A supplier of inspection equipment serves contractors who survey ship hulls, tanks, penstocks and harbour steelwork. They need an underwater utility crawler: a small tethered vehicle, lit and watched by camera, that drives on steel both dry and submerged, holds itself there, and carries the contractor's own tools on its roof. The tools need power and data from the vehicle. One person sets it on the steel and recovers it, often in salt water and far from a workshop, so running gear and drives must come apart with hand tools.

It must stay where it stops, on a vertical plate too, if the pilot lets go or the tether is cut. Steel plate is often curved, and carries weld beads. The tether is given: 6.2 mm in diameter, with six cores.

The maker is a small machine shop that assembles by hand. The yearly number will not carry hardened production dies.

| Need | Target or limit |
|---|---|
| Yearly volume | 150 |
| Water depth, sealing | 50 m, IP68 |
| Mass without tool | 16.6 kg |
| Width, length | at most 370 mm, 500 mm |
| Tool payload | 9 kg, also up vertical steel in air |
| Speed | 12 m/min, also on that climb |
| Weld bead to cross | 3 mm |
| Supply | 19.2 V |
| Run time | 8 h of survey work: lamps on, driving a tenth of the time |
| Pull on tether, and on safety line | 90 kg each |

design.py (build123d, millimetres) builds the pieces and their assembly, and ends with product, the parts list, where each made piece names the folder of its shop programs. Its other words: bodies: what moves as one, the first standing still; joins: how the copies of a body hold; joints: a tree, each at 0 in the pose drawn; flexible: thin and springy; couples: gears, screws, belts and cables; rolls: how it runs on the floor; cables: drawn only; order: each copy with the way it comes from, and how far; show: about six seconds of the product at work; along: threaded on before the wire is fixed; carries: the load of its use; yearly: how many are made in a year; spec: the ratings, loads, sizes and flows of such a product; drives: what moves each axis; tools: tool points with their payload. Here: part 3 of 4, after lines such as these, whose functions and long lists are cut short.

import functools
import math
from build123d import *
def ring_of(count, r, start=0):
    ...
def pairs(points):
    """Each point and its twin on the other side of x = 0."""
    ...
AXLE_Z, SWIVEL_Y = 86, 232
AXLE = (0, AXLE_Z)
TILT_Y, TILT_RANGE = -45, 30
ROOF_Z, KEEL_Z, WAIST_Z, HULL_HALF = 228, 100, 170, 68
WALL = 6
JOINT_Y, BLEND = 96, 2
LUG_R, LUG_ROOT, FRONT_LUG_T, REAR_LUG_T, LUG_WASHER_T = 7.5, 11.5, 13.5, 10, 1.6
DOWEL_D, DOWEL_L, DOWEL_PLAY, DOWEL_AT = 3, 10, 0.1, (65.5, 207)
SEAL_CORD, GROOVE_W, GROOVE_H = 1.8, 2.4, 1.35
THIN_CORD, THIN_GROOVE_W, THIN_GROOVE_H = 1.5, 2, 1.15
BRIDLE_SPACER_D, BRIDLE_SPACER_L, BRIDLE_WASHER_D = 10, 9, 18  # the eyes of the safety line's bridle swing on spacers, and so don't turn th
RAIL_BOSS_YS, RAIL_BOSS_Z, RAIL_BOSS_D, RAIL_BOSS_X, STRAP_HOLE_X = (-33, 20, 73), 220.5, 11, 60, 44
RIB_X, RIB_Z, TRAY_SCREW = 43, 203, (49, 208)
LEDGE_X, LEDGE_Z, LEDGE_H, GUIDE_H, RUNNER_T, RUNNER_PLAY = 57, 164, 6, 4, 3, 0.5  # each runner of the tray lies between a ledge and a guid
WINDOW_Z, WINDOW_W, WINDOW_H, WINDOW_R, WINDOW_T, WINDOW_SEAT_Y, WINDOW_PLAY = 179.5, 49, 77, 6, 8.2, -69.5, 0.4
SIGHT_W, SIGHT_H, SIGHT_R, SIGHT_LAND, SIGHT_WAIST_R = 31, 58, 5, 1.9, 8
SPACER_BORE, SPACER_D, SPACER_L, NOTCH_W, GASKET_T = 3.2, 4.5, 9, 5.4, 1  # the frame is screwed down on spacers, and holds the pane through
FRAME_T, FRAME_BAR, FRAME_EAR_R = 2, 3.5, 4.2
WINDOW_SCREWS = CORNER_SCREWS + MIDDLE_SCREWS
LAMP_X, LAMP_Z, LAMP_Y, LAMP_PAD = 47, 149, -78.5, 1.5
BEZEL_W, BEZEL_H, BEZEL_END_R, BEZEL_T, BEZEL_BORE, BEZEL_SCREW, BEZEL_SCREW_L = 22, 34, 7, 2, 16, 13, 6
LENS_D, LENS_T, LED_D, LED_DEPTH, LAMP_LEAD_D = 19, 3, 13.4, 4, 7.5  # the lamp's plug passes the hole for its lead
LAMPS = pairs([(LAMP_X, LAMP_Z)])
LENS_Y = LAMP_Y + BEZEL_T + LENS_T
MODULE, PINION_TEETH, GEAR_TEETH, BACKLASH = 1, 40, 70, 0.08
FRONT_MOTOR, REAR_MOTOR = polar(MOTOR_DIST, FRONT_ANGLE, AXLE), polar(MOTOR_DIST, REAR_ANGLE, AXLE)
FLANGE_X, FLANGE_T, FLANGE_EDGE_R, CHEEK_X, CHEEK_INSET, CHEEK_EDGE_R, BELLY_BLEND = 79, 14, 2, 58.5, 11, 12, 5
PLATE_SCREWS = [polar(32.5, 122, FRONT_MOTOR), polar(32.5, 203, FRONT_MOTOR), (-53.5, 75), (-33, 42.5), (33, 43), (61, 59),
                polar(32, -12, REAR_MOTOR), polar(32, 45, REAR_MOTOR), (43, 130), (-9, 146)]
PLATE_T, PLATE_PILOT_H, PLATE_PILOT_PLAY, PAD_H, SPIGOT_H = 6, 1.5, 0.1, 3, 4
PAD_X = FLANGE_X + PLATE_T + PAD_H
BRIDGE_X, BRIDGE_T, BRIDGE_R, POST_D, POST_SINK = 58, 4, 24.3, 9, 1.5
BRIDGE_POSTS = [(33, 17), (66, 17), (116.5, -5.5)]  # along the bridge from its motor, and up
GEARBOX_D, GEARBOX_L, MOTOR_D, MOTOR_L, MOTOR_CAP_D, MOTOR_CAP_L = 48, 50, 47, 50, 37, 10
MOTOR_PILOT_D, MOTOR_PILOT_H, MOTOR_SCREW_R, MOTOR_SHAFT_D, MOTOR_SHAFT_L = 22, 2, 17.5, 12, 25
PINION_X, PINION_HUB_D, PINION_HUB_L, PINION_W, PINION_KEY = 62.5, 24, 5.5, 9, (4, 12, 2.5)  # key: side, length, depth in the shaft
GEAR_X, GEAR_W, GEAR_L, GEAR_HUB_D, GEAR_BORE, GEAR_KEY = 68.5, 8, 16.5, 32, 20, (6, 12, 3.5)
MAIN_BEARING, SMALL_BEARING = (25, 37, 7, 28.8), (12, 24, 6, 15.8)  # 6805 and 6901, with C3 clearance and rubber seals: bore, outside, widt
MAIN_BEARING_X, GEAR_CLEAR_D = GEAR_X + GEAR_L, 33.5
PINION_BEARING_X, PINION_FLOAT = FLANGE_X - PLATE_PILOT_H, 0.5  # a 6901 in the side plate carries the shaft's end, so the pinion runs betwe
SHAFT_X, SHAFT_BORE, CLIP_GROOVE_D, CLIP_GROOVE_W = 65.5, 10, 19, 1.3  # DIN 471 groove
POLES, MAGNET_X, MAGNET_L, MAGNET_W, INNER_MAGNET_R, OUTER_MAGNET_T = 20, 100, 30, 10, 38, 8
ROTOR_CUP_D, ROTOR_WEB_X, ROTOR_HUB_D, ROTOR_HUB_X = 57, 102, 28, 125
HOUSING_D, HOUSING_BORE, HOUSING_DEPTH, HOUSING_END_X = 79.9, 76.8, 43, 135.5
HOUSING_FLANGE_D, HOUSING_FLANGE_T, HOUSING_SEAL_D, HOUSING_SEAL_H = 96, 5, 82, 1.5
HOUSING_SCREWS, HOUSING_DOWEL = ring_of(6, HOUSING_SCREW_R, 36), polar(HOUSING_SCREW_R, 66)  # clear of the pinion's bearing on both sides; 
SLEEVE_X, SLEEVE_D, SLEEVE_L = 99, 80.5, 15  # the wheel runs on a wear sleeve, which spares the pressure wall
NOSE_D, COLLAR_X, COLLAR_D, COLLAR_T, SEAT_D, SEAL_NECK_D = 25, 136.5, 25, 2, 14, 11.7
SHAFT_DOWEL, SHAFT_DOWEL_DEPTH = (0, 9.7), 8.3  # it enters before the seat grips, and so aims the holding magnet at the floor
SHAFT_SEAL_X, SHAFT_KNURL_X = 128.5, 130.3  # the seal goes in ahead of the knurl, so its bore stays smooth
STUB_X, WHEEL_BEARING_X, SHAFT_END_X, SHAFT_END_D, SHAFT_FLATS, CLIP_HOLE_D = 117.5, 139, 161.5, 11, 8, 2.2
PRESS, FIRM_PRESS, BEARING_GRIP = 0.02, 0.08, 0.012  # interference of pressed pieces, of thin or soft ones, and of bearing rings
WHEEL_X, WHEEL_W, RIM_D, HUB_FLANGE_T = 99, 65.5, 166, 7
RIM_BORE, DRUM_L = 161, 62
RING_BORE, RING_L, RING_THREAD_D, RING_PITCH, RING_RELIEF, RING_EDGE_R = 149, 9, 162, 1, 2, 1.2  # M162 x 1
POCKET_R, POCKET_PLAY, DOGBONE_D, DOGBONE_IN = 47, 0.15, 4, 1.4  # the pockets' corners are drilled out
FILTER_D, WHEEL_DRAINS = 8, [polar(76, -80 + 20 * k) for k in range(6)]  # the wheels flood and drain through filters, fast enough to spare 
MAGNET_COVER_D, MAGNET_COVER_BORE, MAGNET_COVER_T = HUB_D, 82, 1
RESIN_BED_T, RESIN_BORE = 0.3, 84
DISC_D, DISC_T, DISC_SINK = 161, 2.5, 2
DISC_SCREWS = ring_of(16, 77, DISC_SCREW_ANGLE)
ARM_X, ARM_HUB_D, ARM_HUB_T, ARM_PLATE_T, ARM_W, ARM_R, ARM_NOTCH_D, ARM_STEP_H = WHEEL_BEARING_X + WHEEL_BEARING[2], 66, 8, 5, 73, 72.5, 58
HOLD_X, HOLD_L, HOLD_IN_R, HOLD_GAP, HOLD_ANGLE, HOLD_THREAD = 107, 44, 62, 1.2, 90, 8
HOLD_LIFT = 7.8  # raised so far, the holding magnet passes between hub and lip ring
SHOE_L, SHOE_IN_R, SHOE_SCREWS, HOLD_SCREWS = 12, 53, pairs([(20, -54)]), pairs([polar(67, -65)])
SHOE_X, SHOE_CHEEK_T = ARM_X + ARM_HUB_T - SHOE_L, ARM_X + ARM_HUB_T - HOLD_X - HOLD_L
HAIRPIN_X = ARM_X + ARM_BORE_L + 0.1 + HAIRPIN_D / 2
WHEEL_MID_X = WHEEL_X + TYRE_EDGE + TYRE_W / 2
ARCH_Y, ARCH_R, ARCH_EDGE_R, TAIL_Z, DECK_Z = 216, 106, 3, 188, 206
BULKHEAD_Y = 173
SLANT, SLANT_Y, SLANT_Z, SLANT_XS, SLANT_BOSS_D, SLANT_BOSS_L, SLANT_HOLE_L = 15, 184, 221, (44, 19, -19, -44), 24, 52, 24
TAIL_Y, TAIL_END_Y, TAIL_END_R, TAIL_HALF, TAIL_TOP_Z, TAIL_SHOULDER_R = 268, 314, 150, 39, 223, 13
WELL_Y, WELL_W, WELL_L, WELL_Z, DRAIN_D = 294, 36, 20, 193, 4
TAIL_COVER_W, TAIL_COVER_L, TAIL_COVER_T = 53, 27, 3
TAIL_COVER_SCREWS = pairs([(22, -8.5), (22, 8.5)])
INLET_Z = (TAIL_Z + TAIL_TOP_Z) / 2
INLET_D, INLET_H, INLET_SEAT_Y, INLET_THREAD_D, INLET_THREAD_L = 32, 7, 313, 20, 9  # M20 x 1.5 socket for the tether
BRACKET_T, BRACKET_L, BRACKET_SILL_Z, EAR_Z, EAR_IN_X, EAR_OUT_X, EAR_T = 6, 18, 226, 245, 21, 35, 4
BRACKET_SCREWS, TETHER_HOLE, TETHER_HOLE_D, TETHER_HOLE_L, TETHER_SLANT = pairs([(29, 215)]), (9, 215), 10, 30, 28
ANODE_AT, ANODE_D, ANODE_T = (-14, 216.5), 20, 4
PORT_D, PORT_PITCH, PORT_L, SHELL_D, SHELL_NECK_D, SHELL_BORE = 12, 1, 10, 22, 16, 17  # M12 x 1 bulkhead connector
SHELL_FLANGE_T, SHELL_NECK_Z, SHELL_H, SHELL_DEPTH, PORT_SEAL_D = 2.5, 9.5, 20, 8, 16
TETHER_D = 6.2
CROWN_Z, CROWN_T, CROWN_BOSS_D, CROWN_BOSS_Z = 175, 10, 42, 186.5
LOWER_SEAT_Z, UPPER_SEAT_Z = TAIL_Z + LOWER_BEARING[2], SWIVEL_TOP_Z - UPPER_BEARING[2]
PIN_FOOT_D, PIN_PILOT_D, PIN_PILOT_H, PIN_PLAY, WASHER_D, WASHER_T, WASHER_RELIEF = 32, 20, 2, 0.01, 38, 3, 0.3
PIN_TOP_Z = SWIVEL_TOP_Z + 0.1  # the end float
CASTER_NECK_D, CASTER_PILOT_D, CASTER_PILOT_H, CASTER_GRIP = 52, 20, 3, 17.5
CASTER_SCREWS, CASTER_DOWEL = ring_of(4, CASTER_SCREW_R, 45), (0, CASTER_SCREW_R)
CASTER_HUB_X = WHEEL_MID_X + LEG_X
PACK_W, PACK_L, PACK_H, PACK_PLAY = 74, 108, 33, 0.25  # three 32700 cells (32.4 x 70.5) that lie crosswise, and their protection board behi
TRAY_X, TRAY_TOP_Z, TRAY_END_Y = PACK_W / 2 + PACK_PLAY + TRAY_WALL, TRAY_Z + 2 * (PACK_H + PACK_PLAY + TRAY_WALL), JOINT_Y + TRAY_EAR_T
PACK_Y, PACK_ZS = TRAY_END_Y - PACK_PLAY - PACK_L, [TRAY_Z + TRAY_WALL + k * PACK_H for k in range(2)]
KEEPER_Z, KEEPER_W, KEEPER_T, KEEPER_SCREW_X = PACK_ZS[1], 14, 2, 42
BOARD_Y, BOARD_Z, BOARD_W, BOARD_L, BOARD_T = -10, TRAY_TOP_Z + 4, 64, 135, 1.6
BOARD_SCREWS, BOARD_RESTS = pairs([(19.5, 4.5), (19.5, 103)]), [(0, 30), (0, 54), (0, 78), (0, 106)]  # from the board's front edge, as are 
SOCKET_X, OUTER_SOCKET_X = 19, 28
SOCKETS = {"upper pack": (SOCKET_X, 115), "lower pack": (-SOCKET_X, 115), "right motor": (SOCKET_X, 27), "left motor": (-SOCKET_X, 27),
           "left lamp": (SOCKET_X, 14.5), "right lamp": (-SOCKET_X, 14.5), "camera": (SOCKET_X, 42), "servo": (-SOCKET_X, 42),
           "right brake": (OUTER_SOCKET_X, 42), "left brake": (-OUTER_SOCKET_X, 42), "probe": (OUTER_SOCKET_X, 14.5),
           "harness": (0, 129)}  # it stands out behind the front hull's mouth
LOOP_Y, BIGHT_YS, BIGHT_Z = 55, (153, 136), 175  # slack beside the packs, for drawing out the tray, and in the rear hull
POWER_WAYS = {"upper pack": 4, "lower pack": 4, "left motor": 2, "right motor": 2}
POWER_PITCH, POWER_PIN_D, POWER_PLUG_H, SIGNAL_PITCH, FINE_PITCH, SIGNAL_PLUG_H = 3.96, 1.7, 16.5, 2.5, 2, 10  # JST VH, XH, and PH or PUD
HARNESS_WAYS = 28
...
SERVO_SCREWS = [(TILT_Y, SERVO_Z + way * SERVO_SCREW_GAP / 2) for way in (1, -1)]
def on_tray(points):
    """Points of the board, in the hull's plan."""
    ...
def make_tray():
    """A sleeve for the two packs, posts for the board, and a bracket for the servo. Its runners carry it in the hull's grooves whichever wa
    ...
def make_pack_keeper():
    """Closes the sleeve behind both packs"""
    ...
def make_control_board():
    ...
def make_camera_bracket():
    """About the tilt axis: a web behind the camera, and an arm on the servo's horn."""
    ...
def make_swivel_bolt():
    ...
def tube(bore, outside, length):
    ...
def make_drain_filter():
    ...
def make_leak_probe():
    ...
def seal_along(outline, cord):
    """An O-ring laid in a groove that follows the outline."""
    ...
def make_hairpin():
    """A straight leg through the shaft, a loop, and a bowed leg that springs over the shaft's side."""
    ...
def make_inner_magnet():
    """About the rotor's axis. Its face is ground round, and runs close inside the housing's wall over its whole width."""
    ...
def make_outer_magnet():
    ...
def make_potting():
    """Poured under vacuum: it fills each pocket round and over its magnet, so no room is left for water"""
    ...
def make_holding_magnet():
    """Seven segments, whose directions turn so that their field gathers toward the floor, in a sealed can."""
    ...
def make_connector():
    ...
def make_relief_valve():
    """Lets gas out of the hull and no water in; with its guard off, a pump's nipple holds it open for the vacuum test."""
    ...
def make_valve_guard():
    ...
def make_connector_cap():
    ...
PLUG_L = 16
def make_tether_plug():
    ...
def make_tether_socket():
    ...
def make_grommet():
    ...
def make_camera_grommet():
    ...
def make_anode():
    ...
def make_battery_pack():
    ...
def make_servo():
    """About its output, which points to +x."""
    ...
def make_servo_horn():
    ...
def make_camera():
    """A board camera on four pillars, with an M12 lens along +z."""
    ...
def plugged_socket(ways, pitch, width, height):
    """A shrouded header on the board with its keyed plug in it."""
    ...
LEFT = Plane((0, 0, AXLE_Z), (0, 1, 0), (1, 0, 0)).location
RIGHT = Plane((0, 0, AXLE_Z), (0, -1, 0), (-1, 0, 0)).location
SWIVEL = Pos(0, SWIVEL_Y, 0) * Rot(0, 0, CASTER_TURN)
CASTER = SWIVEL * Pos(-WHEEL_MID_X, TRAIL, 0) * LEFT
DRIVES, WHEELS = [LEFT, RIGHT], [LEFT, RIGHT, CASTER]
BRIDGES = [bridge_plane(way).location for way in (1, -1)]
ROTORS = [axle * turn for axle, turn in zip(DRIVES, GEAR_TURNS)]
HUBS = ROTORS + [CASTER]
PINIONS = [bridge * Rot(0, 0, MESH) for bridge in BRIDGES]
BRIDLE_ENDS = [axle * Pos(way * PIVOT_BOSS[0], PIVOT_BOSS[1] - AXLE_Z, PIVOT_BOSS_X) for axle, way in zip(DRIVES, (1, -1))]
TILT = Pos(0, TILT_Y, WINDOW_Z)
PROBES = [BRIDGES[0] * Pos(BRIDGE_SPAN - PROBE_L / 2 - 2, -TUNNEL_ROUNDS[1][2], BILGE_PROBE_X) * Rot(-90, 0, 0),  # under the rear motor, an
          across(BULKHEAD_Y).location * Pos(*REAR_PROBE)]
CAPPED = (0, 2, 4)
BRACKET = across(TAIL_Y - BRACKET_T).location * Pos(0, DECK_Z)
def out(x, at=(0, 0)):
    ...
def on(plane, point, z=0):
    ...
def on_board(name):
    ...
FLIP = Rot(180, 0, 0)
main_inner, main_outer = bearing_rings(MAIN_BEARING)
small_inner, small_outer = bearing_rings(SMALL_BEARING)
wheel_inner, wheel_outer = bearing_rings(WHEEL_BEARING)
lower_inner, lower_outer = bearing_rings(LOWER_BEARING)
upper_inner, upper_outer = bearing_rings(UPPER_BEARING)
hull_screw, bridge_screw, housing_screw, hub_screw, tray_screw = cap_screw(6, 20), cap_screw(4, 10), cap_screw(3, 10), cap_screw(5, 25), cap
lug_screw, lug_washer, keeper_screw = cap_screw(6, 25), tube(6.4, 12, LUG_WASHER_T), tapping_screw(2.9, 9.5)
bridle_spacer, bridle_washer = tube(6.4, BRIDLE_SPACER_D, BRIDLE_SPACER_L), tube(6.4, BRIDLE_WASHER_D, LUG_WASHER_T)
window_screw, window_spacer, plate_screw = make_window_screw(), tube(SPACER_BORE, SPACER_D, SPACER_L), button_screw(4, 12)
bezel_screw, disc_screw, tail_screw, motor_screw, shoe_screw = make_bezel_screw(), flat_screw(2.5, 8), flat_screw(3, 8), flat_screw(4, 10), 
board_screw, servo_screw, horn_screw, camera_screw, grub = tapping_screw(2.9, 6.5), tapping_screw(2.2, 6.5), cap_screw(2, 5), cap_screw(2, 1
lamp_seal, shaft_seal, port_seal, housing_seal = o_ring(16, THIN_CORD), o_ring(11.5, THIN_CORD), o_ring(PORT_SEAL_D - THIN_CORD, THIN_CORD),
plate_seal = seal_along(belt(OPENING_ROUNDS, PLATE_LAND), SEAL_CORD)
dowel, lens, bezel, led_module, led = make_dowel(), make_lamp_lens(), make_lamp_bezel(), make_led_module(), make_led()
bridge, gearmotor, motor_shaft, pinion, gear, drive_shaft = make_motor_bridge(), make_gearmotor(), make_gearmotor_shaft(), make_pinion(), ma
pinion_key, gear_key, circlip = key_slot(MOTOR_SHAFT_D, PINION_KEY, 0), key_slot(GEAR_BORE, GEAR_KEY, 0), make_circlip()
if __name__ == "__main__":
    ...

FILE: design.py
    inner_magnet, outer_magnet, potting, housing, fixed_shaft = make_inner_magnet(), make_outer_magnet(), make_potting(), make_housing(), make_fixed_shaft()
    drum, lip_ring, bush, magnet_cover, tyre, disc = make_wheel_drum(), make_lip_ring(), make_wheel_bush(), make_magnet_cover(), make_tyre(), make_cover_disc()
    arm, shoe, holding_magnet, hairpin = make_magnet_arm(), make_magnet_shoe(), make_holding_magnet(), make_hairpin()
    connector, cap, pack = make_connector(), make_connector_cap(), make_battery_pack()
    sleeve, drain_filter, probe = tube(HOUSING_D - FIRM_PRESS, SLEEVE_D, SLEEVE_L), make_drain_filter(), make_leak_probe()
    power_plug, pack_plug = [plugged_socket(POWER_WAYS[name], POWER_PITCH, 8.5, POWER_PLUG_H) for name in ("left motor", "upper pack")]
    lamp_plug, servo_plug, camera_plug = [plugged_socket(ways, SIGNAL_PITCH, 5.75, SIGNAL_PLUG_H) for ways in (2, 3, 4)]
    brake_plug, probe_plug = [plugged_socket(ways, FINE_PITCH, 4.5, SIGNAL_PLUG_H) for ways in (2, 3)]
    poles = [Rot(0, 0, k * 360 / POLES) for k in range(POLES)]
    assembly = Compound(children=[
        Location() * make_front_hull(),  # Front hull-1
        Location() * make_rear_hull(),  # Rear hull-1
        across(JOINT_Y - GROOVE_H / 2).location * seal_along(hull_section(WALL / 2), SEAL_CORD),  # Hull seal-1
        *[on(astern(JOINT_Y + REAR_LUG_T), at) * hull_screw for at in LUG_HOLES[2:]],  # Hull screw
        *[on(astern(JOINT_Y + REAR_LUG_T), at) * lug_washer for at in LUG_HOLES[:2]],  # Lug washer
        *[on(astern(JOINT_Y + REAR_LUG_T), at, LUG_WASHER_T) * lug_screw for at in LUG_HOLES[:2]],  # Lug screw
        *[on(astern(JOINT_Y - DOWEL_L / 2), at) * dowel for at in pairs([DOWEL_AT])],  # Dowel
        *[end * bridle_spacer for end in BRIDLE_ENDS],  # Bridle spacer
        *[end * out(BRIDLE_SPACER_L) * bridle_washer for end in BRIDLE_ENDS],  # Bridle washer
        *[end * out(BRIDLE_SPACER_L + LUG_WASHER_T) * hull_screw for end in BRIDLE_ENDS],  # Bridle screw
        across(WINDOW_SEAT_Y + THIN_GROOVE_H / 2).location * seal_along(sight(SIGHT_LAND), THIN_CORD),  # Window seal-1
        on(across(WINDOW_SEAT_Y), (0, WINDOW_Z)) * make_window(),  # Window-1
        *[on(across(WINDOW_SEAT_Y), (x, WINDOW_Z + z)) * window_spacer for x, z in WINDOW_SCREWS],  # Window spacer
        on(across(WINDOW_SEAT_Y), (0, WINDOW_Z), (WINDOW_T + SPACER_L - GASKET_T) / 2) * make_window_gasket(),  # Window gasket-1
        on(across(WINDOW_SEAT_Y), (0, WINDOW_Z), SPACER_L) * make_window_frame(),  # Window frame-1
        *[on(across(WINDOW_SEAT_Y), (x, WINDOW_Z + z), SPACER_L + FRAME_T) * window_screw for x, z in WINDOW_SCREWS],  # Window screw
        *[on(across(LENS_Y), at, -LED_DEPTH) * led_module for at in LAMPS],  # LED board
        *[on(across(LENS_Y), at, 1.6 - LED_DEPTH) * Pos(x, y) * led for at in LAMPS for x, y in ring_of(3, 4, 30)],  # LED
        *[on(across(LENS_Y), at, -THIN_GROOVE_H / 2) * lamp_seal for at in LAMPS],  # Lamp seal
        *[on(across(LENS_Y), at) * lens for at in LAMPS],  # Lamp lens
        *[on(across(LENS_Y), at, LENS_T) * bezel for at in LAMPS],  # Lamp bezel
        *[on(across(LAMP_Y), (x, z + way * BEZEL_SCREW)) * bezel_screw for x, z in LAMPS for way in (1, -1)],  # Bezel screw
        LEFT * out(FLANGE_X, (0, -AXLE_Z)) * make_left_side_plate(),  # Left side plate-1
        RIGHT * out(FLANGE_X, (0, -AXLE_Z)) * make_right_side_plate(),  # Right side plate-1
        *[side(way * (FLANGE_X + GROOVE_H / 2)).location * plate_seal for way in (1, -1)],  # Plate seal
        *[axle * out(FLANGE_X + PLATE_T, (way * y, z - AXLE_Z)) * plate_screw for axle, way in zip(DRIVES, (1, -1)) for y, z in PLATE_SCREWS],  # Plate screw
        *[place * out(BRIDGE_X) * bridge for place in BRIDGES],  # Motor bridge
        *[place * out(BRIDGE_X, at) * FLIP * bridge_screw for place in BRIDGES for at in BRIDGE_POSTS],  # Bridge screw
        *[place * out(BRIDGE_X) * gearmotor for place in BRIDGES],  # Gearmotor
        *[place * out(BRIDGE_X + BRIDGE_T, at) * motor_screw for place in BRIDGES for at in ring_of(4, MOTOR_SCREW_R, 45)],  # Motor screw
        *[place * out(BRIDGE_X) * motor_shaft for place in PINIONS],  # Gearmotor shaft
        *[place * out(BRIDGE_X + PINION_KEY_Z) * pinion_key for place in PINIONS],  # Pinion key
        *[place * out(PINION_X) * pinion for place in PINIONS],  # Pinion
        *[place * out(PINION_X + PINION_HUB_L / 2) * across(-MOTOR_SHAFT_D / 2 - 6).location * grub for place in PINIONS],  # Set screw
        *[place * out(PINION_BEARING_X) * small_inner for place in BRIDGES],  # Pinion bearing inner ring
        *[place * out(PINION_BEARING_X) * small_outer for place in BRIDGES],  # Pinion bearing outer ring
        *[place * out(GEAR_X) * gear for place in ROTORS],  # Gear
        *[place * out(SHAFT_X + GEAR_KEY_Z) * gear_key for place in ROTORS],  # Gear key
        *[place * out(GEAR_X - CLIP_GROOVE_W + 0.1) * circlip for place in ROTORS],  # Circlip
        *[place * out(SHAFT_X) * drive_shaft for place in ROTORS],  # Drive shaft
        *[place * pole * out(MAGNET_X) * inner_magnet for place in ROTORS for pole in poles],  # Inner magnet
        *[axle * out(MAIN_BEARING_X) * main_inner for axle in DRIVES],  # Main bearing inner ring
        *[axle * out(MAIN_BEARING_X) * main_outer for axle in DRIVES],  # Main bearing outer ring
        *[axle * out(ROTOR_HUB_X - SMALL_BEARING[2]) * small_inner for axle in DRIVES],  # Rotor bearing inner ring
        *[axle * out(ROTOR_HUB_X - SMALL_BEARING[2]) * small_outer for axle in DRIVES],  # Rotor bearing outer ring
        *[axle * out(PAD_X) * housing for axle in DRIVES],  # Housing
        *[axle * out(PAD_X + HOUSING_SEAL_H / 2) * housing_seal for axle in DRIVES],  # Housing seal
        *[axle * out(PAD_X + HOUSING_FLANGE_T, at) * housing_screw for axle in DRIVES for at in HOUSING_SCREWS],  # Housing screw
        *[axle * out(PAD_X + 0.5 - THREAD_DEPTH["dowel"], HOUSING_DOWEL) * dowel for axle in DRIVES],  # Housing dowel
        *[axle * out(SLEEVE_X) * sleeve for axle in WHEELS],  # Wear sleeve
        *[axle * out(STUB_X) * fixed_shaft for axle in WHEELS],  # Fixed shaft
        *[axle * out(COLLAR_X + COLLAR_T - DOWEL_L, SHAFT_DOWEL) * dowel for axle in WHEELS],  # Shaft dowel
        *[axle * out(SHAFT_SEAL_X) * shaft_seal for axle in DRIVES],  # Shaft seal
        *[place * out(WHEEL_X) * drum for place in HUBS],  # Wheel drum
        *[place * out(WHEEL_X, at) * drain_filter for place in HUBS for at in WHEEL_DRAINS],  # Drain filter
        *[axle * out(WHEEL_X) * lip_ring for axle in WHEELS],  # Lip ring
        *[axle * out(WHEEL_X) * bush for axle in WHEELS],  # Wheel bush
        *[place * pole * out(MAGNET_X, (POCKET_R, 0)) * outer_magnet for place in ROTORS for pole in poles],  # Outer magnet
        *[place * out(WHEEL_X) * potting for place in ROTORS],  # Potting
        *[axle * out(WHEEL_X - RESIN_BED_T - MAGNET_COVER_T) * magnet_cover for axle in DRIVES],  # Magnet cover
        *[axle * out(WHEEL_MID_X) * turn * tyre for axle, turn in zip(WHEELS, (Location(), Rot(0, 180, 0), Location()))],  # Tyre
        *[axle * out(WHEEL_BEARING_X) * wheel_inner for axle in WHEELS],  # Wheel bearing inner ring
        *[axle * out(WHEEL_BEARING_X) * wheel_outer for axle in WHEELS],  # Wheel bearing outer ring
        *[axle * out(ARM_X) * arm for axle in WHEELS],  # Magnet arm
        *[axle * out(SHOE_X) * shoe for axle in WHEELS],  # Magnet shoe
        *[axle * out(HOLD_X) * holding_magnet for axle in WHEELS],  # Holding magnet
        *[axle * out(SHOE_X + SHOE_L, at) * motor_screw for axle in WHEELS for at in HOLD_SCREWS],  # Magnet screw
        *[axle * out(ARM_X + ARM_HUB_T + ARM_PLATE_T, at) * shoe_screw for axle in WHEELS for at in SHOE_SCREWS],  # Shoe screw
        *[axle * out(HAIRPIN_X) * hairpin for axle in WHEELS],  # Hairpin
        *[axle * out(WHEEL_X + WHEEL_W - DISC_SINK) * disc for axle in WHEELS],  # Cover disc
        *[axle * out(WHEEL_X + WHEEL_W - DISC_SINK + DISC_T, at) * disc_screw for axle in WHEELS for at in DISC_SCREWS],  # Disc screw
        SWIVEL * make_caster_arm(),  # Caster arm-1
        CASTER * out(CASTER_HUB_X) * make_caster_hub(),  # Caster hub-1
        *[CASTER * out(CASTER_HUB_X + CASTER_GRIP, at) * hub_screw for at in CASTER_SCREWS],  # Hub screw
        SWIVEL * out(CROWN_BOSS_Z) * make_swivel_pin(),  # Swivel pin-1
        CASTER * out(CASTER_HUB_X + 0.5 - THREAD_DEPTH["dowel"], CASTER_DOWEL) * dowel,  # Hub dowel-1
        SWIVEL * out(TAIL_Z) * lower_inner,  # Lower bearing inner ring-1
        SWIVEL * out(TAIL_Z) * lower_outer,  # Lower bearing outer ring-1
        SWIVEL * out(UPPER_SEAT_Z) * upper_inner,  # Upper bearing inner ring-1
        SWIVEL * out(UPPER_SEAT_Z) * upper_outer,  # Upper bearing outer ring-1
        SWIVEL * out(PIN_TOP_Z) * make_swivel_washer(),  # Swivel washer-1
        SWIVEL * out(PIN_TOP_Z + WASHER_T) * make_swivel_bolt(),  # Swivel bolt-1
        BRACKET * make_tail_bracket(),  # Tail bracket-1
        *[on(across(TAIL_Y - BRACKET_T), at) * plate_screw for at in BRACKET_SCREWS],  # Bracket screw
        on(across(TAIL_Y - BRACKET_T), ANODE_AT) * make_anode(),  # Anode-1
        on(across(TAIL_Y - BRACKET_T), TETHER_HOLE) * make_grommet(),  # Grommet-1
        Pos(0, WELL_Y, TAIL_TOP_Z) * make_tail_cover(),  # Tail cover-1
        *[Pos(x, WELL_Y + y, TAIL_TOP_Z + TAIL_COVER_T) * tail_screw for x, y in TAIL_COVER_SCREWS],  # Tail screw
        on(astern(INLET_SEAT_Y), (0, INLET_Z)) * make_tether_socket(),  # Tether socket-1
        *[port.location * connector for port in PORTS[:5]],  # Connector
        PORTS[5].location * make_relief_valve(),  # Relief valve-1
        PORTS[5].location * out(SHELL_H) * make_valve_guard(),  # Valve guard-1
        *[port.location * out(THIN_GROOVE_H / 2) * port_seal for port in PORTS],  # Connector seal
        *[PORTS[k].location * out(SHELL_H) * cap for k in CAPPED],  # Connector cap
        PORTS[3].location * out(SHELL_H) * make_tether_plug(),  # Tether plug-1
        Location() * make_tray(),  # Tray-1
        *[on(astern(TRAY_END_Y), at) * tray_screw for at in pairs([TRAY_SCREW])],  # Tray screw
        *[Pos(0, PACK_Y, z) * pack for z in PACK_ZS],  # Battery pack
        on(astern(TRAY_END_Y), (0, KEEPER_Z)) * make_pack_keeper(),  # Pack keeper-1
        *[on(astern(TRAY_END_Y + KEEPER_T), at) * keeper_screw for at in pairs([(KEEPER_SCREW_X, KEEPER_Z)])],  # Keeper screw
        Pos(0, BOARD_Y, BOARD_Z) * make_control_board(),  # Control board-1
        *[Pos(x, y, BOARD_Z + BOARD_T) * board_screw for x, y in on_tray(BOARD_SCREWS)],  # Board screw
        *[on_board(name) * pack_plug for name in ("upper pack", "lower pack")],  # Pack plug
        *[on_board(name) * power_plug for name in ("left motor", "right motor")],  # Power plug
        *[on_board(name) * brake_plug for name in ("left brake", "right brake")],  # Brake plug
        *[on_board(name) * lamp_plug for name in ("left lamp", "right lamp")],  # Lamp plug
        on_board("servo") * servo_plug,  # Servo plug-1
        on_board("camera") * camera_plug,  # Signal plug-1
        on_board("probe") * probe_plug,  # Probe plug-1
        on_board("harness") * Rot(0, 0, 90) * plugged_socket(HARNESS_WAYS // 2, FINE_PITCH, 8.3, SIGNAL_PLUG_H),  # Harness plug-1
        *[place * probe for place in PROBES],  # Leak probe
        TILT * make_servo(),  # Servo-1
        TILT * make_servo_horn(),  # Servo horn-1
        *[on(side(SERVO_TAB_X + SERVO_TAB_T), at) * servo_screw for at in SERVO_SCREWS],  # Servo screw
        TILT * make_camera_bracket(),  # Camera bracket-1
        *[TILT * on(side(HORN_X + CRADLE_T), at) * horn_screw for at in pairs([(HORN_SCREW, 0)])],  # Horn screw
        TILT * astern(CRADLE_WEB_Y).location * make_camera_grommet(),  # Camera grommet-1
        TILT * across(CRADLE_WEB_Y).location * make_camera(),  # Camera-1
        *[TILT * on(across(CRADLE_WEB_Y), at, CAMERA_STAND + CAMERA_BOARD_T) * camera_screw for at in CAMERA_SCREWS],  # Camera screw
    ])


def copies(name, count, group=0):
    """The names of the group-th lot of count copies."""
    return [f"{name}-{group * count + k + 1}" for k in range(count)]


def one(group, *names):
    return [f"{name}-{group + 1}" for name in names]


def heading(place, x, y, z):
    """A direction of that place's frame, in the product's."""
    return [round(v, 4) for v in (place * Pos(x, y, z)).position - place.position]


def put(names, way=None, travel=30, **more):
    return {"put": [names] if isinstance(names, str) else names, **({"from": way, "travel": travel} if way else {}), **more}


def lead(d, corners, finish="grey rubber", moving=0):
    """A cable along straight runs, with a bend of a little over three diameters at each corner; its first points may ride on the camera."""
    points = [Vector(*corner) for corner in corners]
    ways = [(b - a).normalized() for a, b in zip(points, points[1:])]
    through = [(points[0], ways[0])]
    for corner, before, after in zip(points[1:], ways, ways[1:]):
        reach = 3.3 * d * math.tan(math.radians(before.get_angle(after)) / 2)
        through += [(corner - before * reach, before), (corner + after * reach, after)]
    through.append((points[-1], ways[-1]))
    return {"d": d, "finish": finish, "through": [["camera" if k < moving else "hull", list(at), list(way)] for k, (at, way) in enumerate(through)]}

def cores(d, corners, colours=("red", "black"), moving=0):
    """Cores side by side, which end on neighbouring ways of a plug."""
    points = [Vector(*corner) for corner in corners][::-1]
    ways = [(b - a).normalized() for a, b in zip(points, points[1:])]
    apart = Vector(0, 0.55 * d, 0)
    shifts = [apart]
    for before, after in zip(ways, ways[1:]):
        mitre = (before + after).normalized()
        shifts.append(apart - before * (apart.dot(mitre) / before.dot(mitre)))
        apart -= mitre * (2 * apart.dot(mitre))
    shifts.append(apart)
    return [lead(d, [tuple(point + shift * (len(colours) - 1 - 2 * k)) for point, shift in zip(points, shifts)][::-1], f"{colour} rubber", moving) for k, colour in enumerate(colours)]


def into(socket, x=None):
    """The last two corners of a cable that drops into a plug; x: its place along the harness plug."""
    high, rise = (POWER_PLUG_H, 6.8) if socket in POWER_WAYS else (SIGNAL_PLUG_H, 5 if x is None else 9)
    at, top = on_tray([SOCKETS[socket] if x is None else (x, SOCKETS[socket][1])])[0], BOARD_Z + BOARD_T + high
    return [(*at, top + rise), (*at, top)]


def port_at(k, z):
    return tuple(PORTS[k].from_local_coords((0, 0, z)))


def hanging(x_in, z_in, x):
    """A loop in the rear hull, which lets it be held off while the harness plug goes in, and the way on to that plug."""
    over, end = into("harness", x)
    return [(x_in, BIGHT_YS[0], z_in), (x_in, BIGHT_YS[0], BIGHT_Z), (x, BIGHT_YS[1], BIGHT_Z), (x, BIGHT_YS[1], over[2]), over, end]


def folded(x, z):
    """A loop under the tray's runner, which lets the tray be drawn out."""
    return [(x, 0, z), (x, LOOP_Y, z), (x, LOOP_Y, LEDGE_Z - 8)]


def rising(x, y, z, socket):
    """Up in front of the tray, in under the roof, and down into a plug."""
    over, end = into(socket)
    return [(x, y, z), (x, y, LEDGE_Z + 25), (over[0] + math.copysign(5, x), y + 1, over[2]), over, end]


def made(folder, material, finish):
    return {"folder": folder, "material": material, "finish": finish}


def stainless(name):
    return {"bought": name, "finish": "stainless steel", "material": "stainless steel 316"}


def wet_bearing(name):
    """Of hardened nitrogen stainless steel (X30CrMoN15-1), which bears sea water, with C3 clearance, rubber seals and waterproof grease."""
    return {"bought": name, "finish": "stainless steel", "material": "stainless steel 420"}


def seal(name):
    return {"bought": name, "finish": "black rubber", "material": "rubber NBR"}


def thread(male, d, pitch, start, end):
    return {"male": male, "d": d, "pitch": pitch, "from": list(start), "to": list(end)}


ANODISED = "#1d1e21 anodised"
UP, DOWN, AHEAD, AFT, PORT_SIDE = [0, 0, 1], [0, 0, -1], [0, -1, 0], [0, 1, 0], [1, 0, 0]
SIDES = ["left", "right"]


def drive_steps(k):
    """A drive module is built on its side plate, and goes into the hull whole."""
    outward, inward, plate = heading(DRIVES[k], 0, 0, 1), heading(DRIVES[k], 0, 0, -1), f"{SIDES[k].title()} side plate-1"
    rotor, can, shaft, motor, module = [f"{SIDES[k]} {name}" for name in ("rotor", "housing", "fixed shaft", "motor", "drive")]
    return [
        {"group": rotor, "steps": [put(one(k, "Drive shaft")), put(one(k, "Rotor bearing inner ring", "Rotor bearing outer ring"), outward, 15),
                                   *[put(name, outward, 35) for name in copies("Inner magnet", POLES, k)]]},
        {"group": shaft, "steps": [put(one(k, "Fixed shaft")), put(one(k, "Shaft dowel"), outward, 25), put(one(k, "Shaft seal"), inward, 25)]},
        {"group": can, "steps": [put(one(k, "Housing")), put(one(k, "Wear sleeve"), outward, 40), put(f"@{shaft}", outward, 30), put(one(k, "Housing seal"), inward, 10)]},
        {"group": motor, "steps": [put(one(k, "Motor bridge")), put(one(k, "Gearmotor", "Gearmotor shaft"), inward, 30), put(copies("Motor screw", 4, k), outward, 20),
                                   put(one(k, "Pinion key"), heading(PINIONS[k], 1, 0, 0), 10), put(one(k, "Pinion"), outward, 20), put(one(k, "Set screw"), heading(PINIONS[k], 0, -1, 0), 25),
                                   put(one(k, "Pinion bearing inner ring", "Pinion bearing outer ring"), outward, 10)]},
        {"group": module, "steps": [put(plate), put(one(k, "Housing dowel"), outward, 10), put(one(k, "Main bearing inner ring", "Main bearing outer ring"), outward, 15), put(f"@{rotor}", outward, 35),
                                    put(one(k, "Gear key"), path=[heading(ROTORS[k], GEAR_KEY[2] + 0.1, 0, 0), heading(ROTORS[k], 0, 0, -25)]),
                                    put(one(k, "Gear"), inward, 30), put(one(k, "Circlip"), inward, 10), put(f"@{can}", outward, 50), put(copies("Housing screw", 6, k), outward, 50),
                                    put(f"@{motor}", inward, 25), put(copies("Bridge screw", 3, k), inward, 20), put(one(k, "Plate seal"), path=[heading(DRIVES[k], 0, 0, -140)])]},
        put(f"@{module}", outward, 140), put(copies("Plate screw", len(PLATE_SCREWS), k), outward, 20)]


def wheel_steps(k):
    outward, inward = heading(WHEELS[k], 0, 0, 1), heading(WHEELS[k], 0, 0, -1)
    magnets = [put(copies("Outer magnet", POLES, k), inward, 35), put(one(k, "Potting"), in_place="poured"), put(one(k, "Magnet cover"), inward, 10)] if k < 2 else []
    return [
        {"group": f"wheel {k + 1}", "steps": [put(one(k, "Wheel drum")), put(one(k, "Wheel bush"), inward, 40), put(copies("Drain filter", len(WHEEL_DRAINS), k), inward, 10),
                                              put(one(k, "Wheel bearing inner ring", "Wheel bearing outer ring"), outward, 25), *magnets,
                                              put(one(k, "Lip ring"), outward, 15), put(one(k, "Tyre"), outward, 70)]},
        {"group": f"magnet {k + 1}", "steps": [put(one(k, "Magnet shoe")), put(one(k, "Holding magnet"), inward, 20), put(copies("Magnet screw", 2, k), outward, 20)]},
        # Held by its ends, the magnet is lowered behind the lip ring, and its shoe is screwed to the arm.
        put(f"@wheel {k + 1}", outward, 70), put(f"@magnet {k + 1}", path=[[0, 0, HOLD_LIFT], heading(WHEELS[k], 0, 0, 60)]),
        put(one(k, "Magnet arm"), outward, 25), put(copies("Shoe screw", 2, k), outward, 20), put(one(k, "Hairpin"), path=[[0, 0, 22], heading(WHEELS[k], 0, 0, 20)]),
        put(one(k, "Cover disc"), outward, 10), put(copies("Disc screw", len(DISC_SCREWS), k), outward, 15)]


def wheel_body(k):
    magnets = copies("Outer magnet", POLES, k) + one(k, "Potting", "Magnet cover") if k < 2 else []
    return (one(k, "Wheel drum", "Lip ring", "Wheel bush", "Tyre", "Cover disc", "Wheel bearing outer ring") + copies("Drain filter", len(WHEEL_DRAINS), k)
            + copies("Disc screw", len(DISC_SCREWS), k) + magnets)


PLUGS = [copy for name in ("Pack plug", "Power plug", "Brake plug", "Lamp plug") for copy in copies(name, 2)] + one(0, "Servo plug", "Signal plug", "Probe plug", "Harness plug")
GEARMOTOR = "planetary gear motor 48 mm, 150:1, brushed 24 V 120 W, 39 rpm and 11 N m at 19.2 V and 4 A, with spring-applied brake 0.1 N m, 18 V 3 W"
SERVO = "micro servo 5 V 0.2 N m with metal gears and horn"
VALVE = "relief valve M12 x 1 with vacuum test port and guard, opens at 0.7 bar, tight to 10 bar from outside"
WHEEL_SPEED, WHEEL_TORQUE, PEAK_TORQUE = 133, 18, 25  # degrees a second for 12 m/min; 11 N m x 1.75 x 0.95; N m at the bridges' current limit

product = {
    "name": "Magnetic utility crawler",
    "yearly": 150,
    "pieces": {
        # The three castings come from the foundry heat-treated to T6, the hulls impregnated too
        "Front hull": made("front_hull", "aluminium A356", ANODISED),
        "Rear hull": made("rear_hull", "aluminium A356", ANODISED),
        "Window": made("window", "acrylic", "clear"),
        "Window frame": made("window_frame", "stainless steel 316", "stainless steel"),
        "Window gasket": made("window_gasket", "silicone", "black rubber"),
        "Lamp lens": made("lamp_lens", "acrylic", "clear"),
        "Lamp bezel": made("lamp_bezel", "stainless steel 316", "stainless steel"),
        "Left side plate": made("left_side_plate", "aluminium 6061-T6", ANODISED),
        "Right side plate": made("right_side_plate", "aluminium 6061-T6", ANODISED),
        "Motor bridge": made("motor_bridge", "aluminium 6061-T6", "aluminium"),
        "Pinion": made("pinion", "case-hardening steel 16MnCr5", "steel"),
        "Gear": made("gear", "case-hardening steel 16MnCr5", "steel"),
        "Drive shaft": made("drive_shaft", "steel C45", "steel"),
        "Housing": made("housing", "aluminium 6061-T6", ANODISED),
        "Fixed shaft": made("fixed_shaft", "stainless steel 316", "stainless steel"),
        "Wheel drum": {**made("wheel_drum", "aluminium 6061-T6", ANODISED), "threads": [thread(False, RING_THREAD_D, RING_PITCH, (0, 0, DRUM_L), (0, 0, RING_Z - 1))]},
        "Lip ring": {**made("lip_ring", "aluminium 6061-T6", "aluminium"), "threads": [thread(True, RING_THREAD_D, RING_PITCH, (0, 0, RING_Z), (0, 0, DRUM_L - RING_RELIEF))]},
        "Wheel bush": made("wheel_bush", "phenolic laminate", "black plastic"),
        "Magnet cover": made("magnet_cover", "stainless steel 316", "stainless steel"),
        "Tyre": made("tyre", "rubber EPDM", "#26272a rubber"),
        "Cover disc": made("cover_disc", "aluminium 5052-H32", "#5d5d5f paint"),
        "Magnet arm": made("magnet_arm", "aluminium 6061-T6", ANODISED),
        "Magnet shoe": made("magnet_shoe", "aluminium 6061-T6", ANODISED),
        "Caster arm": made("caster_arm", "aluminium A356", ANODISED),
        "Caster hub": made("caster_hub", "aluminium 6061-T6", ANODISED),
        "Swivel pin": made("swivel_pin", "stainless steel 316", "stainless steel"),
        "Swivel washer": made("swivel_washer", "stainless steel 316", "stainless steel"),
        "Tail bracket": made("tail_bracket", "aluminium 6061-T6", ANODISED),
        "Tail cover": made("tail_cover", "aluminium 5052-H32", ANODISED),
        "Tray": made("tray", "ASA", "black plastic"),
        "Pack keeper": made("pack_keeper", "aluminium 5052-H32", "aluminium"),
        "Camera bracket": made("camera_bracket", "aluminium 5052-H32", ANODISED),
        "Control board": made("control_board", "FR4", "green plastic"),
        # Screws into metal are set with medium thread locker, and so is the lip ring, which no service takes out.
        # Locker crazes acrylic, so the screws of window and bezels have a dry nylon patch instead
        "Hull screw": stainless("ISO4762 M6x20"), "Lug screw": stainless("ISO4762 M6x25"), "Lug washer": stainless("ISO7089 M6"),
        "Bridge screw": stainless("ISO4762 M4x10"), "Housing screw": stainless("ISO4762 M3x10"), "Hub screw": stainless("ISO4762 M5x25"),
        "Tray screw": stainless("ISO4762 M4x12"), "Horn screw": stainless("ISO4762 M2x5"), "Camera screw": stainless("ISO4762 M2x10"),
        "Window screw": stainless("ISO7045 M3x16"), "Window spacer": stainless("round spacer for M3, 3.2 x 4.5 x 9"),
        "Bridle screw": stainless("ISO4762 M6x20"), "Bridle spacer": stainless("round spacer for M6, 6.4 x 10 x 9"), "Bridle washer": stainless("large washer for M6, 6.4 x 18 x 1.6"),
        "Bezel screw": {**stainless("countersunk screw ISO 7046 M2 x 6, cross recess"), "threads": [thread(True, 2, PITCH[2], (0, 0, -1.24), (0, 0, -BEZEL_SCREW_L))]},
        "Plate screw": stainless("ISO7380 M4x12"), "Bracket screw": stainless("ISO7380 M4x12"),
        "Disc screw": stainless("ISO10642 M2.5x8"), "Tail screw": stainless("ISO10642 M3x8"),
        "Motor screw": stainless("ISO10642 M4x10"), "Magnet screw": stainless("ISO10642 M4x10"), "Shoe screw": stainless("ISO10642 M4x12"), "Swivel bolt": stainless("ISO4017 M6x45"),
        "Set screw": {"bought": "ISO4026 M3x6"}, **{name: stainless("ISO2338 3x10") for name in ("Dowel", "Housing dowel", "Shaft dowel", "Hub dowel")},
        "Board screw": {"bought": "TAPPING 2.9x6.5"}, "Keeper screw": {"bought": "TAPPING 2.9x9.5"}, "Servo screw": {"bought": "TAPPING 2.2x6.5"},
        "Hull seal": seal("O-ring NBR 132 x 1.8"), "Plate seal": seal("O-ring NBR 122 x 1.8"), "Window seal": seal("O-ring NBR 57 x 1.5"),
        "Lamp seal": seal("ORING 16x1.5"), "Shaft seal": seal("ORING 11.5x1.5"), "Connector seal": seal("ORING 14.5x1.5"), "Housing seal": seal("ORING 77x2"),
        "Main bearing inner ring": {"bought": "BEARING 6805"}, "Main bearing outer ring": {"bought": "BEARING 6805"},
        "Rotor bearing inner ring": {"bought": "BEARING 6901"}, "Rotor bearing outer ring": {"bought": "BEARING 6901"},
        "Pinion bearing inner ring": {"bought": "BEARING 6901"}, "Pinion bearing outer ring": {"bought": "BEARING 6901"},
        "Wheel bearing inner ring": wet_bearing("BEARING 6001"), "Wheel bearing outer ring": wet_bearing("BEARING 6001"),
        "Lower bearing inner ring": wet_bearing("BEARING 6004"), "Lower bearing outer ring": wet_bearing("BEARING 6004"),
        "Upper bearing inner ring": wet_bearing("BEARING 6003"), "Upper bearing outer ring": wet_bearing("BEARING 6003"),
        "Wear sleeve": stainless("thin-wall shaft wear sleeve 80 x 0.3 x 15, plunge-ground"),
        "Drain filter": {"bought": "porous filter plug 8 x 7, sintered PE, 50 um", "material": "HDPE", "finish": "black plastic"},
        "Pinion key": {"bought": "parallel key DIN 6885 A 4 x 4 x 12", "material": "steel C45", "finish": "steel"},
        "Gear key": {"bought": "parallel key DIN 6885 A 6 x 6 x 12", "material": "steel C45", "finish": "steel"},
        "Circlip": {"bought": "circlip DIN 471 20 x 1.2", "material": "spring steel", "finish": "blackened steel", "flexible": True},
        "Hairpin": {"bought": "hairpin clip 2 x 37 for a 10 to 12 mm shaft", "material": "stainless spring steel 301", "finish": "stainless steel", "flexible": True},
        "Inner magnet": {"bought": "rotor segment magnet N52 30 x 10 x 5.6, face R38, nickel plated", "material": "neodymium", "finish": "nickel", "grams": 12.4},
        "Outer magnet": {"bought": "block magnet N52 30 x 10 x 8, epoxy coated", "material": "neodymium", "finish": "black paint", "grams": 18},
        "Potting": {"bought": "epoxy potting resin, toughened, for use under sea water", "material": "epoxy", "finish": "black plastic", "grams": 15},
        "Holding magnet": {"bought": "Halbach arc magnet N52 R79.3 x R62 x 90 degrees x 44 in a 316 can, 420 N at 6.7 mm", "material": "neodymium", "finish": "stainless steel", "grams": 635,
                           "threads": [thread(False, 4, PITCH[4], (x, y, HOLD_L), (x, y, HOLD_L - HOLD_THREAD)) for x, y in HOLD_SCREWS]},
        "Gearmotor": {"bought": GEARMOTOR, "material": "steel", "finish": "steel", "grams": 1060,
                      "threads": [thread(False, 4, PITCH[4], (x, y, 0), (x, y, -9)) for x, y in ring_of(4, MOTOR_SCREW_R, 45)]},
        "Gearmotor shaft": {"bought": GEARMOTOR, "material": "steel", "finish": "steel", "grams": 35},
        "LED board": {"bought": "LED module 12 to 24 V 4.5 W 500 lm, three white LEDs and driver on an aluminium board", "material": "aluminium", "finish": "#2f8f6b plastic", "grams": 1},
        "LED": {"bought": "LED module 12 to 24 V 4.5 W 500 lm, three white LEDs and driver on an aluminium board", "material": "silicone", "finish": "#f3eeb5 plastic", "grams": 0.1},
        "Connector": {**stainless("bulkhead connector M12 x 1, 6 contacts, sealed open-faced to 10 bar"), "grams": 40,
                      "threads": [thread(True, PORT_D, PORT_PITCH, (0, 0, 0), (0, 0, -PORT_L)), thread(False, SHELL_BORE, 1, (0, 0, SHELL_H), (0, 0, SHELL_H - SHELL_DEPTH))]},
        "Relief valve": {**stainless(VALVE), "grams": 38,
                         "threads": [thread(True, PORT_D, PORT_PITCH, (0, 0, 0), (0, 0, -PORT_L)), thread(False, SHELL_BORE, 1, (0, 0, SHELL_H), (0, 0, SHELL_H - SHELL_DEPTH))]},
        "Valve guard": {"bought": VALVE, "material": "PA6", "finish": "black plastic", "grams": 4, "threads": [thread(True, SHELL_BORE, 1, (0, 0, 0), (0, 0, 1 - SHELL_DEPTH))]},
        "Leak probe": {"bought": "leak probe 12 x 8, two electrodes in a sponge pad, self-adhesive, with lead", "material": "FR4", "finish": "#d8c040 plastic", "grams": 0.5},
        "Connector cap": {"bought": "sealing cap M17 x 1 for the bulkhead connector", "material": "PA6", "finish": "#3a3c40 plastic", "grams": 4,
                          "threads": [thread(True, SHELL_BORE, 1, (0, 0, 0), (0, 0, 1 - SHELL_DEPTH))]},
        "Tether plug": {"bought": "field-wired cable plug M17 x 1, 6 contacts, sealed to 10 bar", "material": "PA6", "finish": "black plastic", "grams": 12,
                        "threads": [thread(True, SHELL_BORE, 1, (0, 0, 0), (0, 0, 1 - SHELL_DEPTH))]},
        "Tether socket": {"bought": "flanged socket M20 x 1.5, 6 contacts, with potted lead, sealed to 10 bar, for a pull of 150 kg", "material": "aluminium", "finish": ANODISED, "grams": 20,
                          "threads": [thread(True, INLET_THREAD_D, PITCH[INLET_THREAD_D], (0, 0, 0), (0, 0, -INLET_THREAD_L))]},
        "Grommet": seal("flanged rubber grommet 6.5 x 10 x 6"), "Camera grommet": seal("snap-in rubber grommet 8 x 12 x 2"),
        "Anode": {"bought": "zinc button anode 20 mm with M5 stud", "material": "zinc", "finish": "zinc", "grams": 10, "threads": [thread(True, 5, PITCH[5], (0, 0, 0), (0, 0, 0.5 - BRACKET_T))]},
        "Battery pack": {"bought": "LiFePO4 battery pack 9.6 V 6 Ah 15 A, three 32700 cells, with protection board whose thermistor cuts the charge", "material": "PVC", "finish": "#23408e plastic", "grams": 460},
        "Power plug": {"bought": "JST VH 2-way header with plug, 10 A", "material": "PA6", "finish": "white plastic", "grams": 1.5},
        "Lamp plug": {"bought": "JST XH 2-way header with plug, 3 A", "material": "PA6", "finish": "white plastic", "grams": 0.5},
        "Servo plug": {"bought": "JST XH 3-way header with plug, 3 A", "material": "PA6", "finish": "white plastic", "grams": 0.6},
        "Signal plug": {"bought": "JST XH 4-way header with plug, 3 A", "material": "PA6", "finish": "white plastic", "grams": 0.8},
        "Pack plug": {"bought": "JST VH 4-way header with plug, two contacts of 10 A a pole", "material": "PA6", "finish": "white plastic", "grams": 2.5},
        "Brake plug": {"bought": "JST PH 2-way header with plug, 2 A", "material": "PA6", "finish": "white plastic", "grams": 0.3},
        "Probe plug": {"bought": "JST PH 3-way header with plug, 2 A", "material": "PA6", "finish": "white plastic", "grams": 0.4},
        "Harness plug": {"bought": "JST PUD 28-way header with latching plug, 3 A", "material": "PA6", "finish": "white plastic", "grams": 3.5},
        "Servo": {"bought": SERVO, "material": "PC", "finish": "#2446c8 plastic", "grams": 12},
        "Servo horn": {"bought": SERVO, "material": "aluminium", "finish": ANODISED, "grams": 1.5,
                       "threads": [thread(False, 2, PITCH[2], (HORN_X, y, 0), (HORN_X - HORN_T, y, 0)) for y in (HORN_SCREW, -HORN_SCREW)]},
        "Camera": {"bought": "board camera 32 x 32, 1080p, 2.7 mm M12 lens, 5 V 1 W", "material": "FR4", "finish": "#2b2d2c plastic", "grams": 16},
    },
    "bodies": {
        "hull": ["Front hull-1"],
        **{f"{name} wheel": wheel_body(k) for k, name in enumerate(SIDES + ["caster"])},
        **{f"{name} rotor": one(k, "Drive shaft", "Gear", "Gear key", "Circlip", "Main bearing inner ring", "Rotor bearing outer ring") + copies("Inner magnet", POLES, k) for k, name in enumerate(SIDES)},
        **{f"{name} pinion": one(k, "Gearmotor shaft", "Pinion", "Pinion key", "Set screw", "Pinion bearing inner ring") for k, name in enumerate(SIDES)},
        "caster": one(0, "Caster arm", "Caster hub", "Swivel pin", "Swivel washer", "Swivel bolt", "Hub dowel", "Lower bearing inner ring", "Upper bearing inner ring")
        + copies("Hub screw", 4) + copies("Shoe screw", 2, 2) + copies("Magnet screw", 2, 2)
        + one(2, "Fixed shaft", "Shaft dowel", "Wear sleeve", "Wheel bearing inner ring", "Magnet arm", "Magnet shoe", "Holding magnet", "Hairpin"),
        "camera": one(0, "Servo horn", "Camera bracket", "Camera grommet", "Camera") + copies("Horn screw", 2) + copies("Camera screw", 4),
    },
    "joins": [
        # The fixed shafts are pressed in on knurls; the bushes are shut in both ways.
        *[[name, "Front hull-1", "press"] for name in copies("Dowel", 2)],
        *[[name, "Front hull-1", "glue"] for name in copies("LED board", 2)],
        *[[name, f"LED board-{k + 1}", "solder"] for k in range(2) for name in copies("LED", 3, k)],
        *[[*one(k, part), f"{name.title()} side plate-1", how] for k, name in enumerate(SIDES) for part, how in (("Main bearing outer ring", "glue"), ("Housing dowel", "press"))],
        *[[*one(k, a, b), how] for k in range(2) for a, b, how in (("Main bearing inner ring", "Drive shaft", "press"), ("Rotor bearing outer ring", "Drive shaft", "press"),
                                                                   ("Circlip", "Drive shaft", "snap"), ("Fixed shaft", "Housing", "press"), ("Wear sleeve", "Housing", "press"),
                                                                   ("Pinion bearing inner ring", "Gearmotor shaft", "press"), ("Potting", "Wheel drum", "glue"), ("Magnet cover", "Potting", "glue"))],
        *[[name, f"Drive shaft-{k + 1}", "glue"] for k in range(2) for name in copies("Inner magnet", POLES, k)],
        *[[name, f"Wheel drum-{k + 1}", "glue"] for k in range(2) for name in copies("Outer magnet", POLES, k)],
        *[[name, f"Wheel drum-{k + 1}", "press"] for k in range(3) for name in copies("Drain filter", len(WHEEL_DRAINS), k)],
        *[[*one(k, a, b), how] for k in range(3) for a, b, how in (("Shaft dowel", "Fixed shaft", "press"), ("Wheel bush", "Wheel drum", "press"), ("Wheel bearing outer ring", "Wheel drum", "press"),
                                                                   ("Tyre", "Wheel drum", "glue"), ("Hairpin", "Fixed shaft", "snap"))],
        ["Fixed shaft-3", "Caster hub-1", "press"], ["Wear sleeve-3", "Caster hub-1", "press"], ["Hub dowel-1", "Caster arm-1", "press"],
        ["Leak probe-1", "Front hull-1", "glue"], ["Leak probe-2", "Rear hull-1", "glue"], ["Grommet-1", "Tail bracket-1", "press"], ["Camera grommet-1", "Camera bracket-1", "snap"],
        *[[name, "Rear hull-1", "press"] for name in one(0, "Lower bearing outer ring", "Upper bearing outer ring")],
        *[[name, "Control board-1", "solder"] for name in PLUGS],
    ],
    "joints": [
        *[{"name": f"{name} {part}", "type": "hinge", "on": "hull", "moves": f"{name} {part}", "at": [way * x, *centre], "axis": PORT_SIDE}
          for name, way, motor in zip(SIDES, (1, -1), (FRONT_MOTOR, REAR_MOTOR))
          for part, x, centre in (("wheel", WHEEL_MID_X, AXLE), ("rotor", MAIN_BEARING_X, AXLE), ("pinion", BRIDGE_X, motor))],
        {"name": "caster swivel", "type": "hinge", "on": "hull", "moves": "caster", "at": [0, SWIVEL_Y, LOWER_SEAT_Z], "axis": UP},
        {"name": "caster wheel", "type": "hinge", "on": "caster", "moves": "caster wheel", "at": list((CASTER * out(WHEEL_MID_X)).position), "axis": heading(CASTER, 0, 0, 1)},
        {"name": "camera tilt", "type": "hinge", "on": "hull", "moves": "camera", "at": [HORN_X, TILT_Y, WINDOW_Z], "axis": PORT_SIDE, "range": [-TILT_RANGE, TILT_RANGE]},
    ],
    "couples": [
        # The drive runs from pinion to rotor to wheel. The rotor has no teeth: twenty magnets of alternating pole on each side of the housing's wall
        *[{"follows": f"{name} rotor", "drive": f"{name} wheel", "ratio": 1, "between": [copies("Inner magnet", POLES, k)[0], copies("Outer magnet", POLES, k)[0]]} for k, name in enumerate(SIDES)],
        *[{"follows": f"{name} pinion", "drive": f"{name} rotor", "ratio": -GEAR_TEETH / PINION_TEETH, "between": one(k, "Pinion", "Gear")} for k, name in enumerate(SIDES)],
    ],
    "drives": [
        # Each motor's brake closes by its spring whenever the crawler stands, is stopped or loses power, or a bridge reports a fault, and holds 26 N m.
        *[{"joint": f"{name} wheel", "by": one(k, "Gearmotor", "Gearmotor shaft"), "rated": WHEEL_TORQUE, "peak": PEAK_TORQUE, "speed": WHEEL_SPEED, "brake": True} for k, name in enumerate(SIDES)],
        {"joint": "camera tilt", "by": ["Servo-1", "Servo horn-1"], "rated": 0.07, "peak": 0.2, "speed": 300},
    ],
    "tools": [{"on": "Front hull-1", "at": [0, RAIL_BOSS_YS[1], ROOF_Z], "payload_kg": 9}],
    "carries": [{"on": ["Front hull-1"], "newtons": 88}],
    # Both front wheels drive, and steer by their difference. The caster rolls too, once it has swung into trail
    "rolls": {"along": AHEAD, "wheels": [["left wheel", "Tyre-1"], ["right wheel", "Tyre-2"]], "driven_by": "left wheel"},
    # Rails:   19.2 V from the two packs in series, through a 12 A slow fuse and a switch transistor: 9 A on the loaded climb, 12 A at peak;
    #          5 V 2 A from the board's step-down converter, for camera and servo; 3.3 V 0.1 A for the controller, the tilt sensor, the transceivers and the video switch.
    # Stop:    the switch transistor is on only while the pilot's box holds the run core above 10 V. The stop button ties that core to ground; a cut or wet tether
    #          pulls it there too, and no contact of the socket is live from the crawler's side. The same core drops the brakes, past the controller.
    # Motors:  one H-bridge of 0.04 ohm each, limited to 5.4 A (4 A at the rated torque), by a red and a black lead to "left motor" and "right motor". No encoders.
    #          The controller reads both currents. A sudden rise of 0.5 A means a checked wheel: it brakes both motors at the limit, before the coupling is out of step, and creeps on.
    #          Above 4 A it only creeps. If a current collapses or beats as a slipping coupling makes it, it stops both.
    # Brakes:  19.2 V 0.17 A each to release, then held at half the voltage, through three transistors in series (controller, run core and the bridges' fault line),
    #          to "left brake" and "right brake".
    # Charge:  115 Wh last up to 8 hours of survey work: lamps at three quarters, and driving for a tenth of the time, take 13.5 W. Driving without a stop they last 2 hours
    #          on level steel, and 40 minutes (480 m) on the loaded climb. The tether's charge core tops them up at work.
    # Lamps:   19.2 V 0.25 A each, through a 1 A resetting fuse and one dimming transistor, to "left lamp" and "right lamp".
    # Camera:  5 V, ground and video, to "camera". Servo: ground, 5 V and its pulse, to "servo". The pitch and roll sensor is on the board.
    # Leaks:   one probe in the bilge, to "probe", and one on the rear bulkhead, to "harness".
    # Tether:  RS-485 pair, video, run, charge and ground, from the socket in the tail by its lead to the inner left slanting connector, and on to "harness".
    # Tools:   from "harness" to the other four connectors: 19.2 V through a switch transistor and a 2 A resetting fuse of each one's own, ground, a second RS-485 bus,
    #          and video from a raised camera, which a switch sends up the tether in place of the inner one's. A connector is dead until the pilot turns it on.
    "cables": [
        *[core for name, way, z in (("upper", 1, PACK_ZS[1] + 20), ("lower", -1, PACK_ZS[0] + 16)) for over, end in [into(f"{name} pack")]
          for core in cores(2, [(way * 30, PACK_Y + PACK_L, z), (way * 30, 112, z), (way * 36, 112, 187), (way * 35.5, 112, over[2]), over, end], ("red", "red", "black", "black"))],
        *cores(2, [(-44.5, FRONT_MOTOR[0] + MOTOR_CAP_D / 2, FRONT_MOTOR[1]), (-44.5, -12, FRONT_MOTOR[1]), *folded(-43, 134), *rising(-43, -16, LEDGE_Z - 8, "left motor")]),
        *cores(1.3, [(-49.5, FRONT_MOTOR[0] + MOTOR_CAP_D / 2, FRONT_MOTOR[1]), (-49.5, -12, FRONT_MOTOR[1]), *folded(-48, 136), *rising(-48, -16, LEDGE_Z - 8, "left brake")], ("blue", "white")),
        *cores(2, [(44.5, REAR_MOTOR[0], REAR_MOTOR[1] + MOTOR_CAP_D / 2), (44.5, REAR_MOTOR[0], 130), *rising(43, -16, 152, "right motor")]),
        *cores(1.3, [(49.5, REAR_MOTOR[0] - MOTOR_CAP_D / 2, REAR_MOTOR[1]), (49.5, 24, REAR_MOTOR[1]), (48, 12, 132), *rising(48, -16, 150, "right brake")], ("blue", "white")),
        *cores(1.3, [*[(PROBES[0] * Pos(-PROBE_L / 2 - run, 0, PROBE_T / 2 + run / 16)).position for run in (0, 16)], (36, 14, 104), (45.5, 4, 124), *rising(45.5, -20, 146, "probe")], ("yellow", "black")),
        *cores(1.3, [(REAR_PROBE[0], BULKHEAD_Y - PROBE_T, REAR_PROBE[1]), *hanging(REAR_PROBE[0], REAR_PROBE[1], -12)], ("yellow", "black")),
        *[core for name, way in zip(SIDES, (1, -1))
          for core in cores(1.3, [(way * LAMP_X, LENS_Y + LED_DEPTH, LAMP_Z), (way * LAMP_X, -50, LAMP_Z), (way * 52.5, -24, LAMP_Z), *folded(way * 52.5, 140),
                                  *rising(way * 52.5, -21, LEDGE_Z - 8, f"{name} lamp")])],
        *cores(1.3, [(0, TILT_Y + CRADLE_WEB_Y - CAMERA_STAND + 4, WINDOW_Z), (0, -20, WINDOW_Z), (0, -15, 209), (SOCKET_X - 9, 18, 209), *into("camera")], ("red", "black", "yellow"), 2),
        *cores(1.3, [(SERVO_TOP_X - 18, TILT_Y + SERVO_W / 2, WINDOW_Z - 4), (SERVO_TOP_X - 18, -28, WINDOW_Z - 4), (SERVO_TOP_X - 18, -28, 195), (-20, -26, 209), (-9, 16, 209), *into("servo")],
               ("black", "red", "orange")),
        *[lead(2.5, [port_at(k, -PORT_L), port_at(k, -21), *hanging(way * 2.5, 209, way * 2.5)]) for k, way in ((0, 1), (1, -1))],
        lead(2.5, [port_at(2, -PORT_L), port_at(2, -14), *hanging(SLANT_XS[0], 203, 12)]),
        *[lead(2.5, [port_at(k, -PORT_L), port_at(k, -20), *hanging(way * 7.5, 203, way * 7.5)]) for k, way in ((3, 1), (4, -1))],
        {"d": TETHER_D, "finish": "#24231c fabric", "through": [["hull", list(at), way] for at, way in (
            (port_at(3, SHELL_H + PLUG_L), heading(PORTS[3].location, 0, 0, 1)), ((34, 238, 243), [0.2, 0.6, 1.4]), ((26, 246, 253), [-1.6, 0.7, 0.2]), ((8, 239, 246), [-0.2, -0.4, -0.3]),
            ((12, 222, 248), [0.6, -0.3, 0.5]), ((24, 232, 256), [0, 1, 0]), ((21, 242, 244), [-0.5, -0.2, -1.1]), ((7, 237, 237), [-1.2, 0.1, 0.1]), ((-2, 243, 231), [0.2, 1, -0.9]),
            ((8, 253, 222.5), [0.5, 0.7, -1]), ((TETHER_HOLE[0], TAIL_Y - BRACKET_T, TETHER_HOLE[1]), AFT), (TETHER_WAY.origin, AFT), (TETHER_WAY.from_local_coords((0, 0, -12)), list(-TETHER_WAY.z_dir)),
            ((0, INLET_SEAT_Y - INLET_THREAD_L, INLET_Z), AFT))]},
    ],
    "order": [
        put("Front hull-1"),
        *[step for k in range(2) for step in ({"group": f"lamp {k + 1}", "steps": [put(one(k, "LED board")), put(copies("LED", 3, k), AHEAD, 5)]}, put(f"@lamp {k + 1}", AHEAD, 15))],
        *[put(copies(name, 2), AHEAD, 15) for name in ("Lamp seal", "Lamp lens", "Lamp bezel")], put(copies("Bezel screw", 4), AHEAD, 15),
        *[put(names, AHEAD, 20) for names in ("Window seal-1", "Window-1", copies("Window spacer", 6), "Window gasket-1", "Window frame-1")], put(copies("Window screw", 6), AHEAD, 25),
        put(copies("Dowel", 2), AFT, 10), put("Leak probe-1", PORT_SIDE, 70),
        *drive_steps(0), *drive_steps(1),
        {"group": "board", "steps": [put("Control board-1"), put(PLUGS, UP, 10)]},
        {"group": "tray", "steps": [put("Tray-1"), put(["Servo-1", "Servo horn-1"], PORT_SIDE, 30), put(copies("Servo screw", 2), PORT_SIDE, 15), put("Camera bracket-1", PORT_SIDE, 15),
                                    put(copies("Horn screw", 2), PORT_SIDE, 10), put("Camera grommet-1", AFT, 6), put("Camera-1", AHEAD, 30), put(copies("Camera screw", 4), AHEAD, 30), put("@board", UP, 50),
                                    put(copies("Board screw", 4), UP, 50), *[put(name, AFT, 130) for name in copies("Battery pack", 2)],
                                    put("Pack keeper-1", AFT, 20), put(copies("Keeper screw", 2), AFT, 20)]},
        put("@tray", AFT, 170), put(copies("Tray screw", 2), AFT, 30), put("Hull seal-1", AFT, 40),
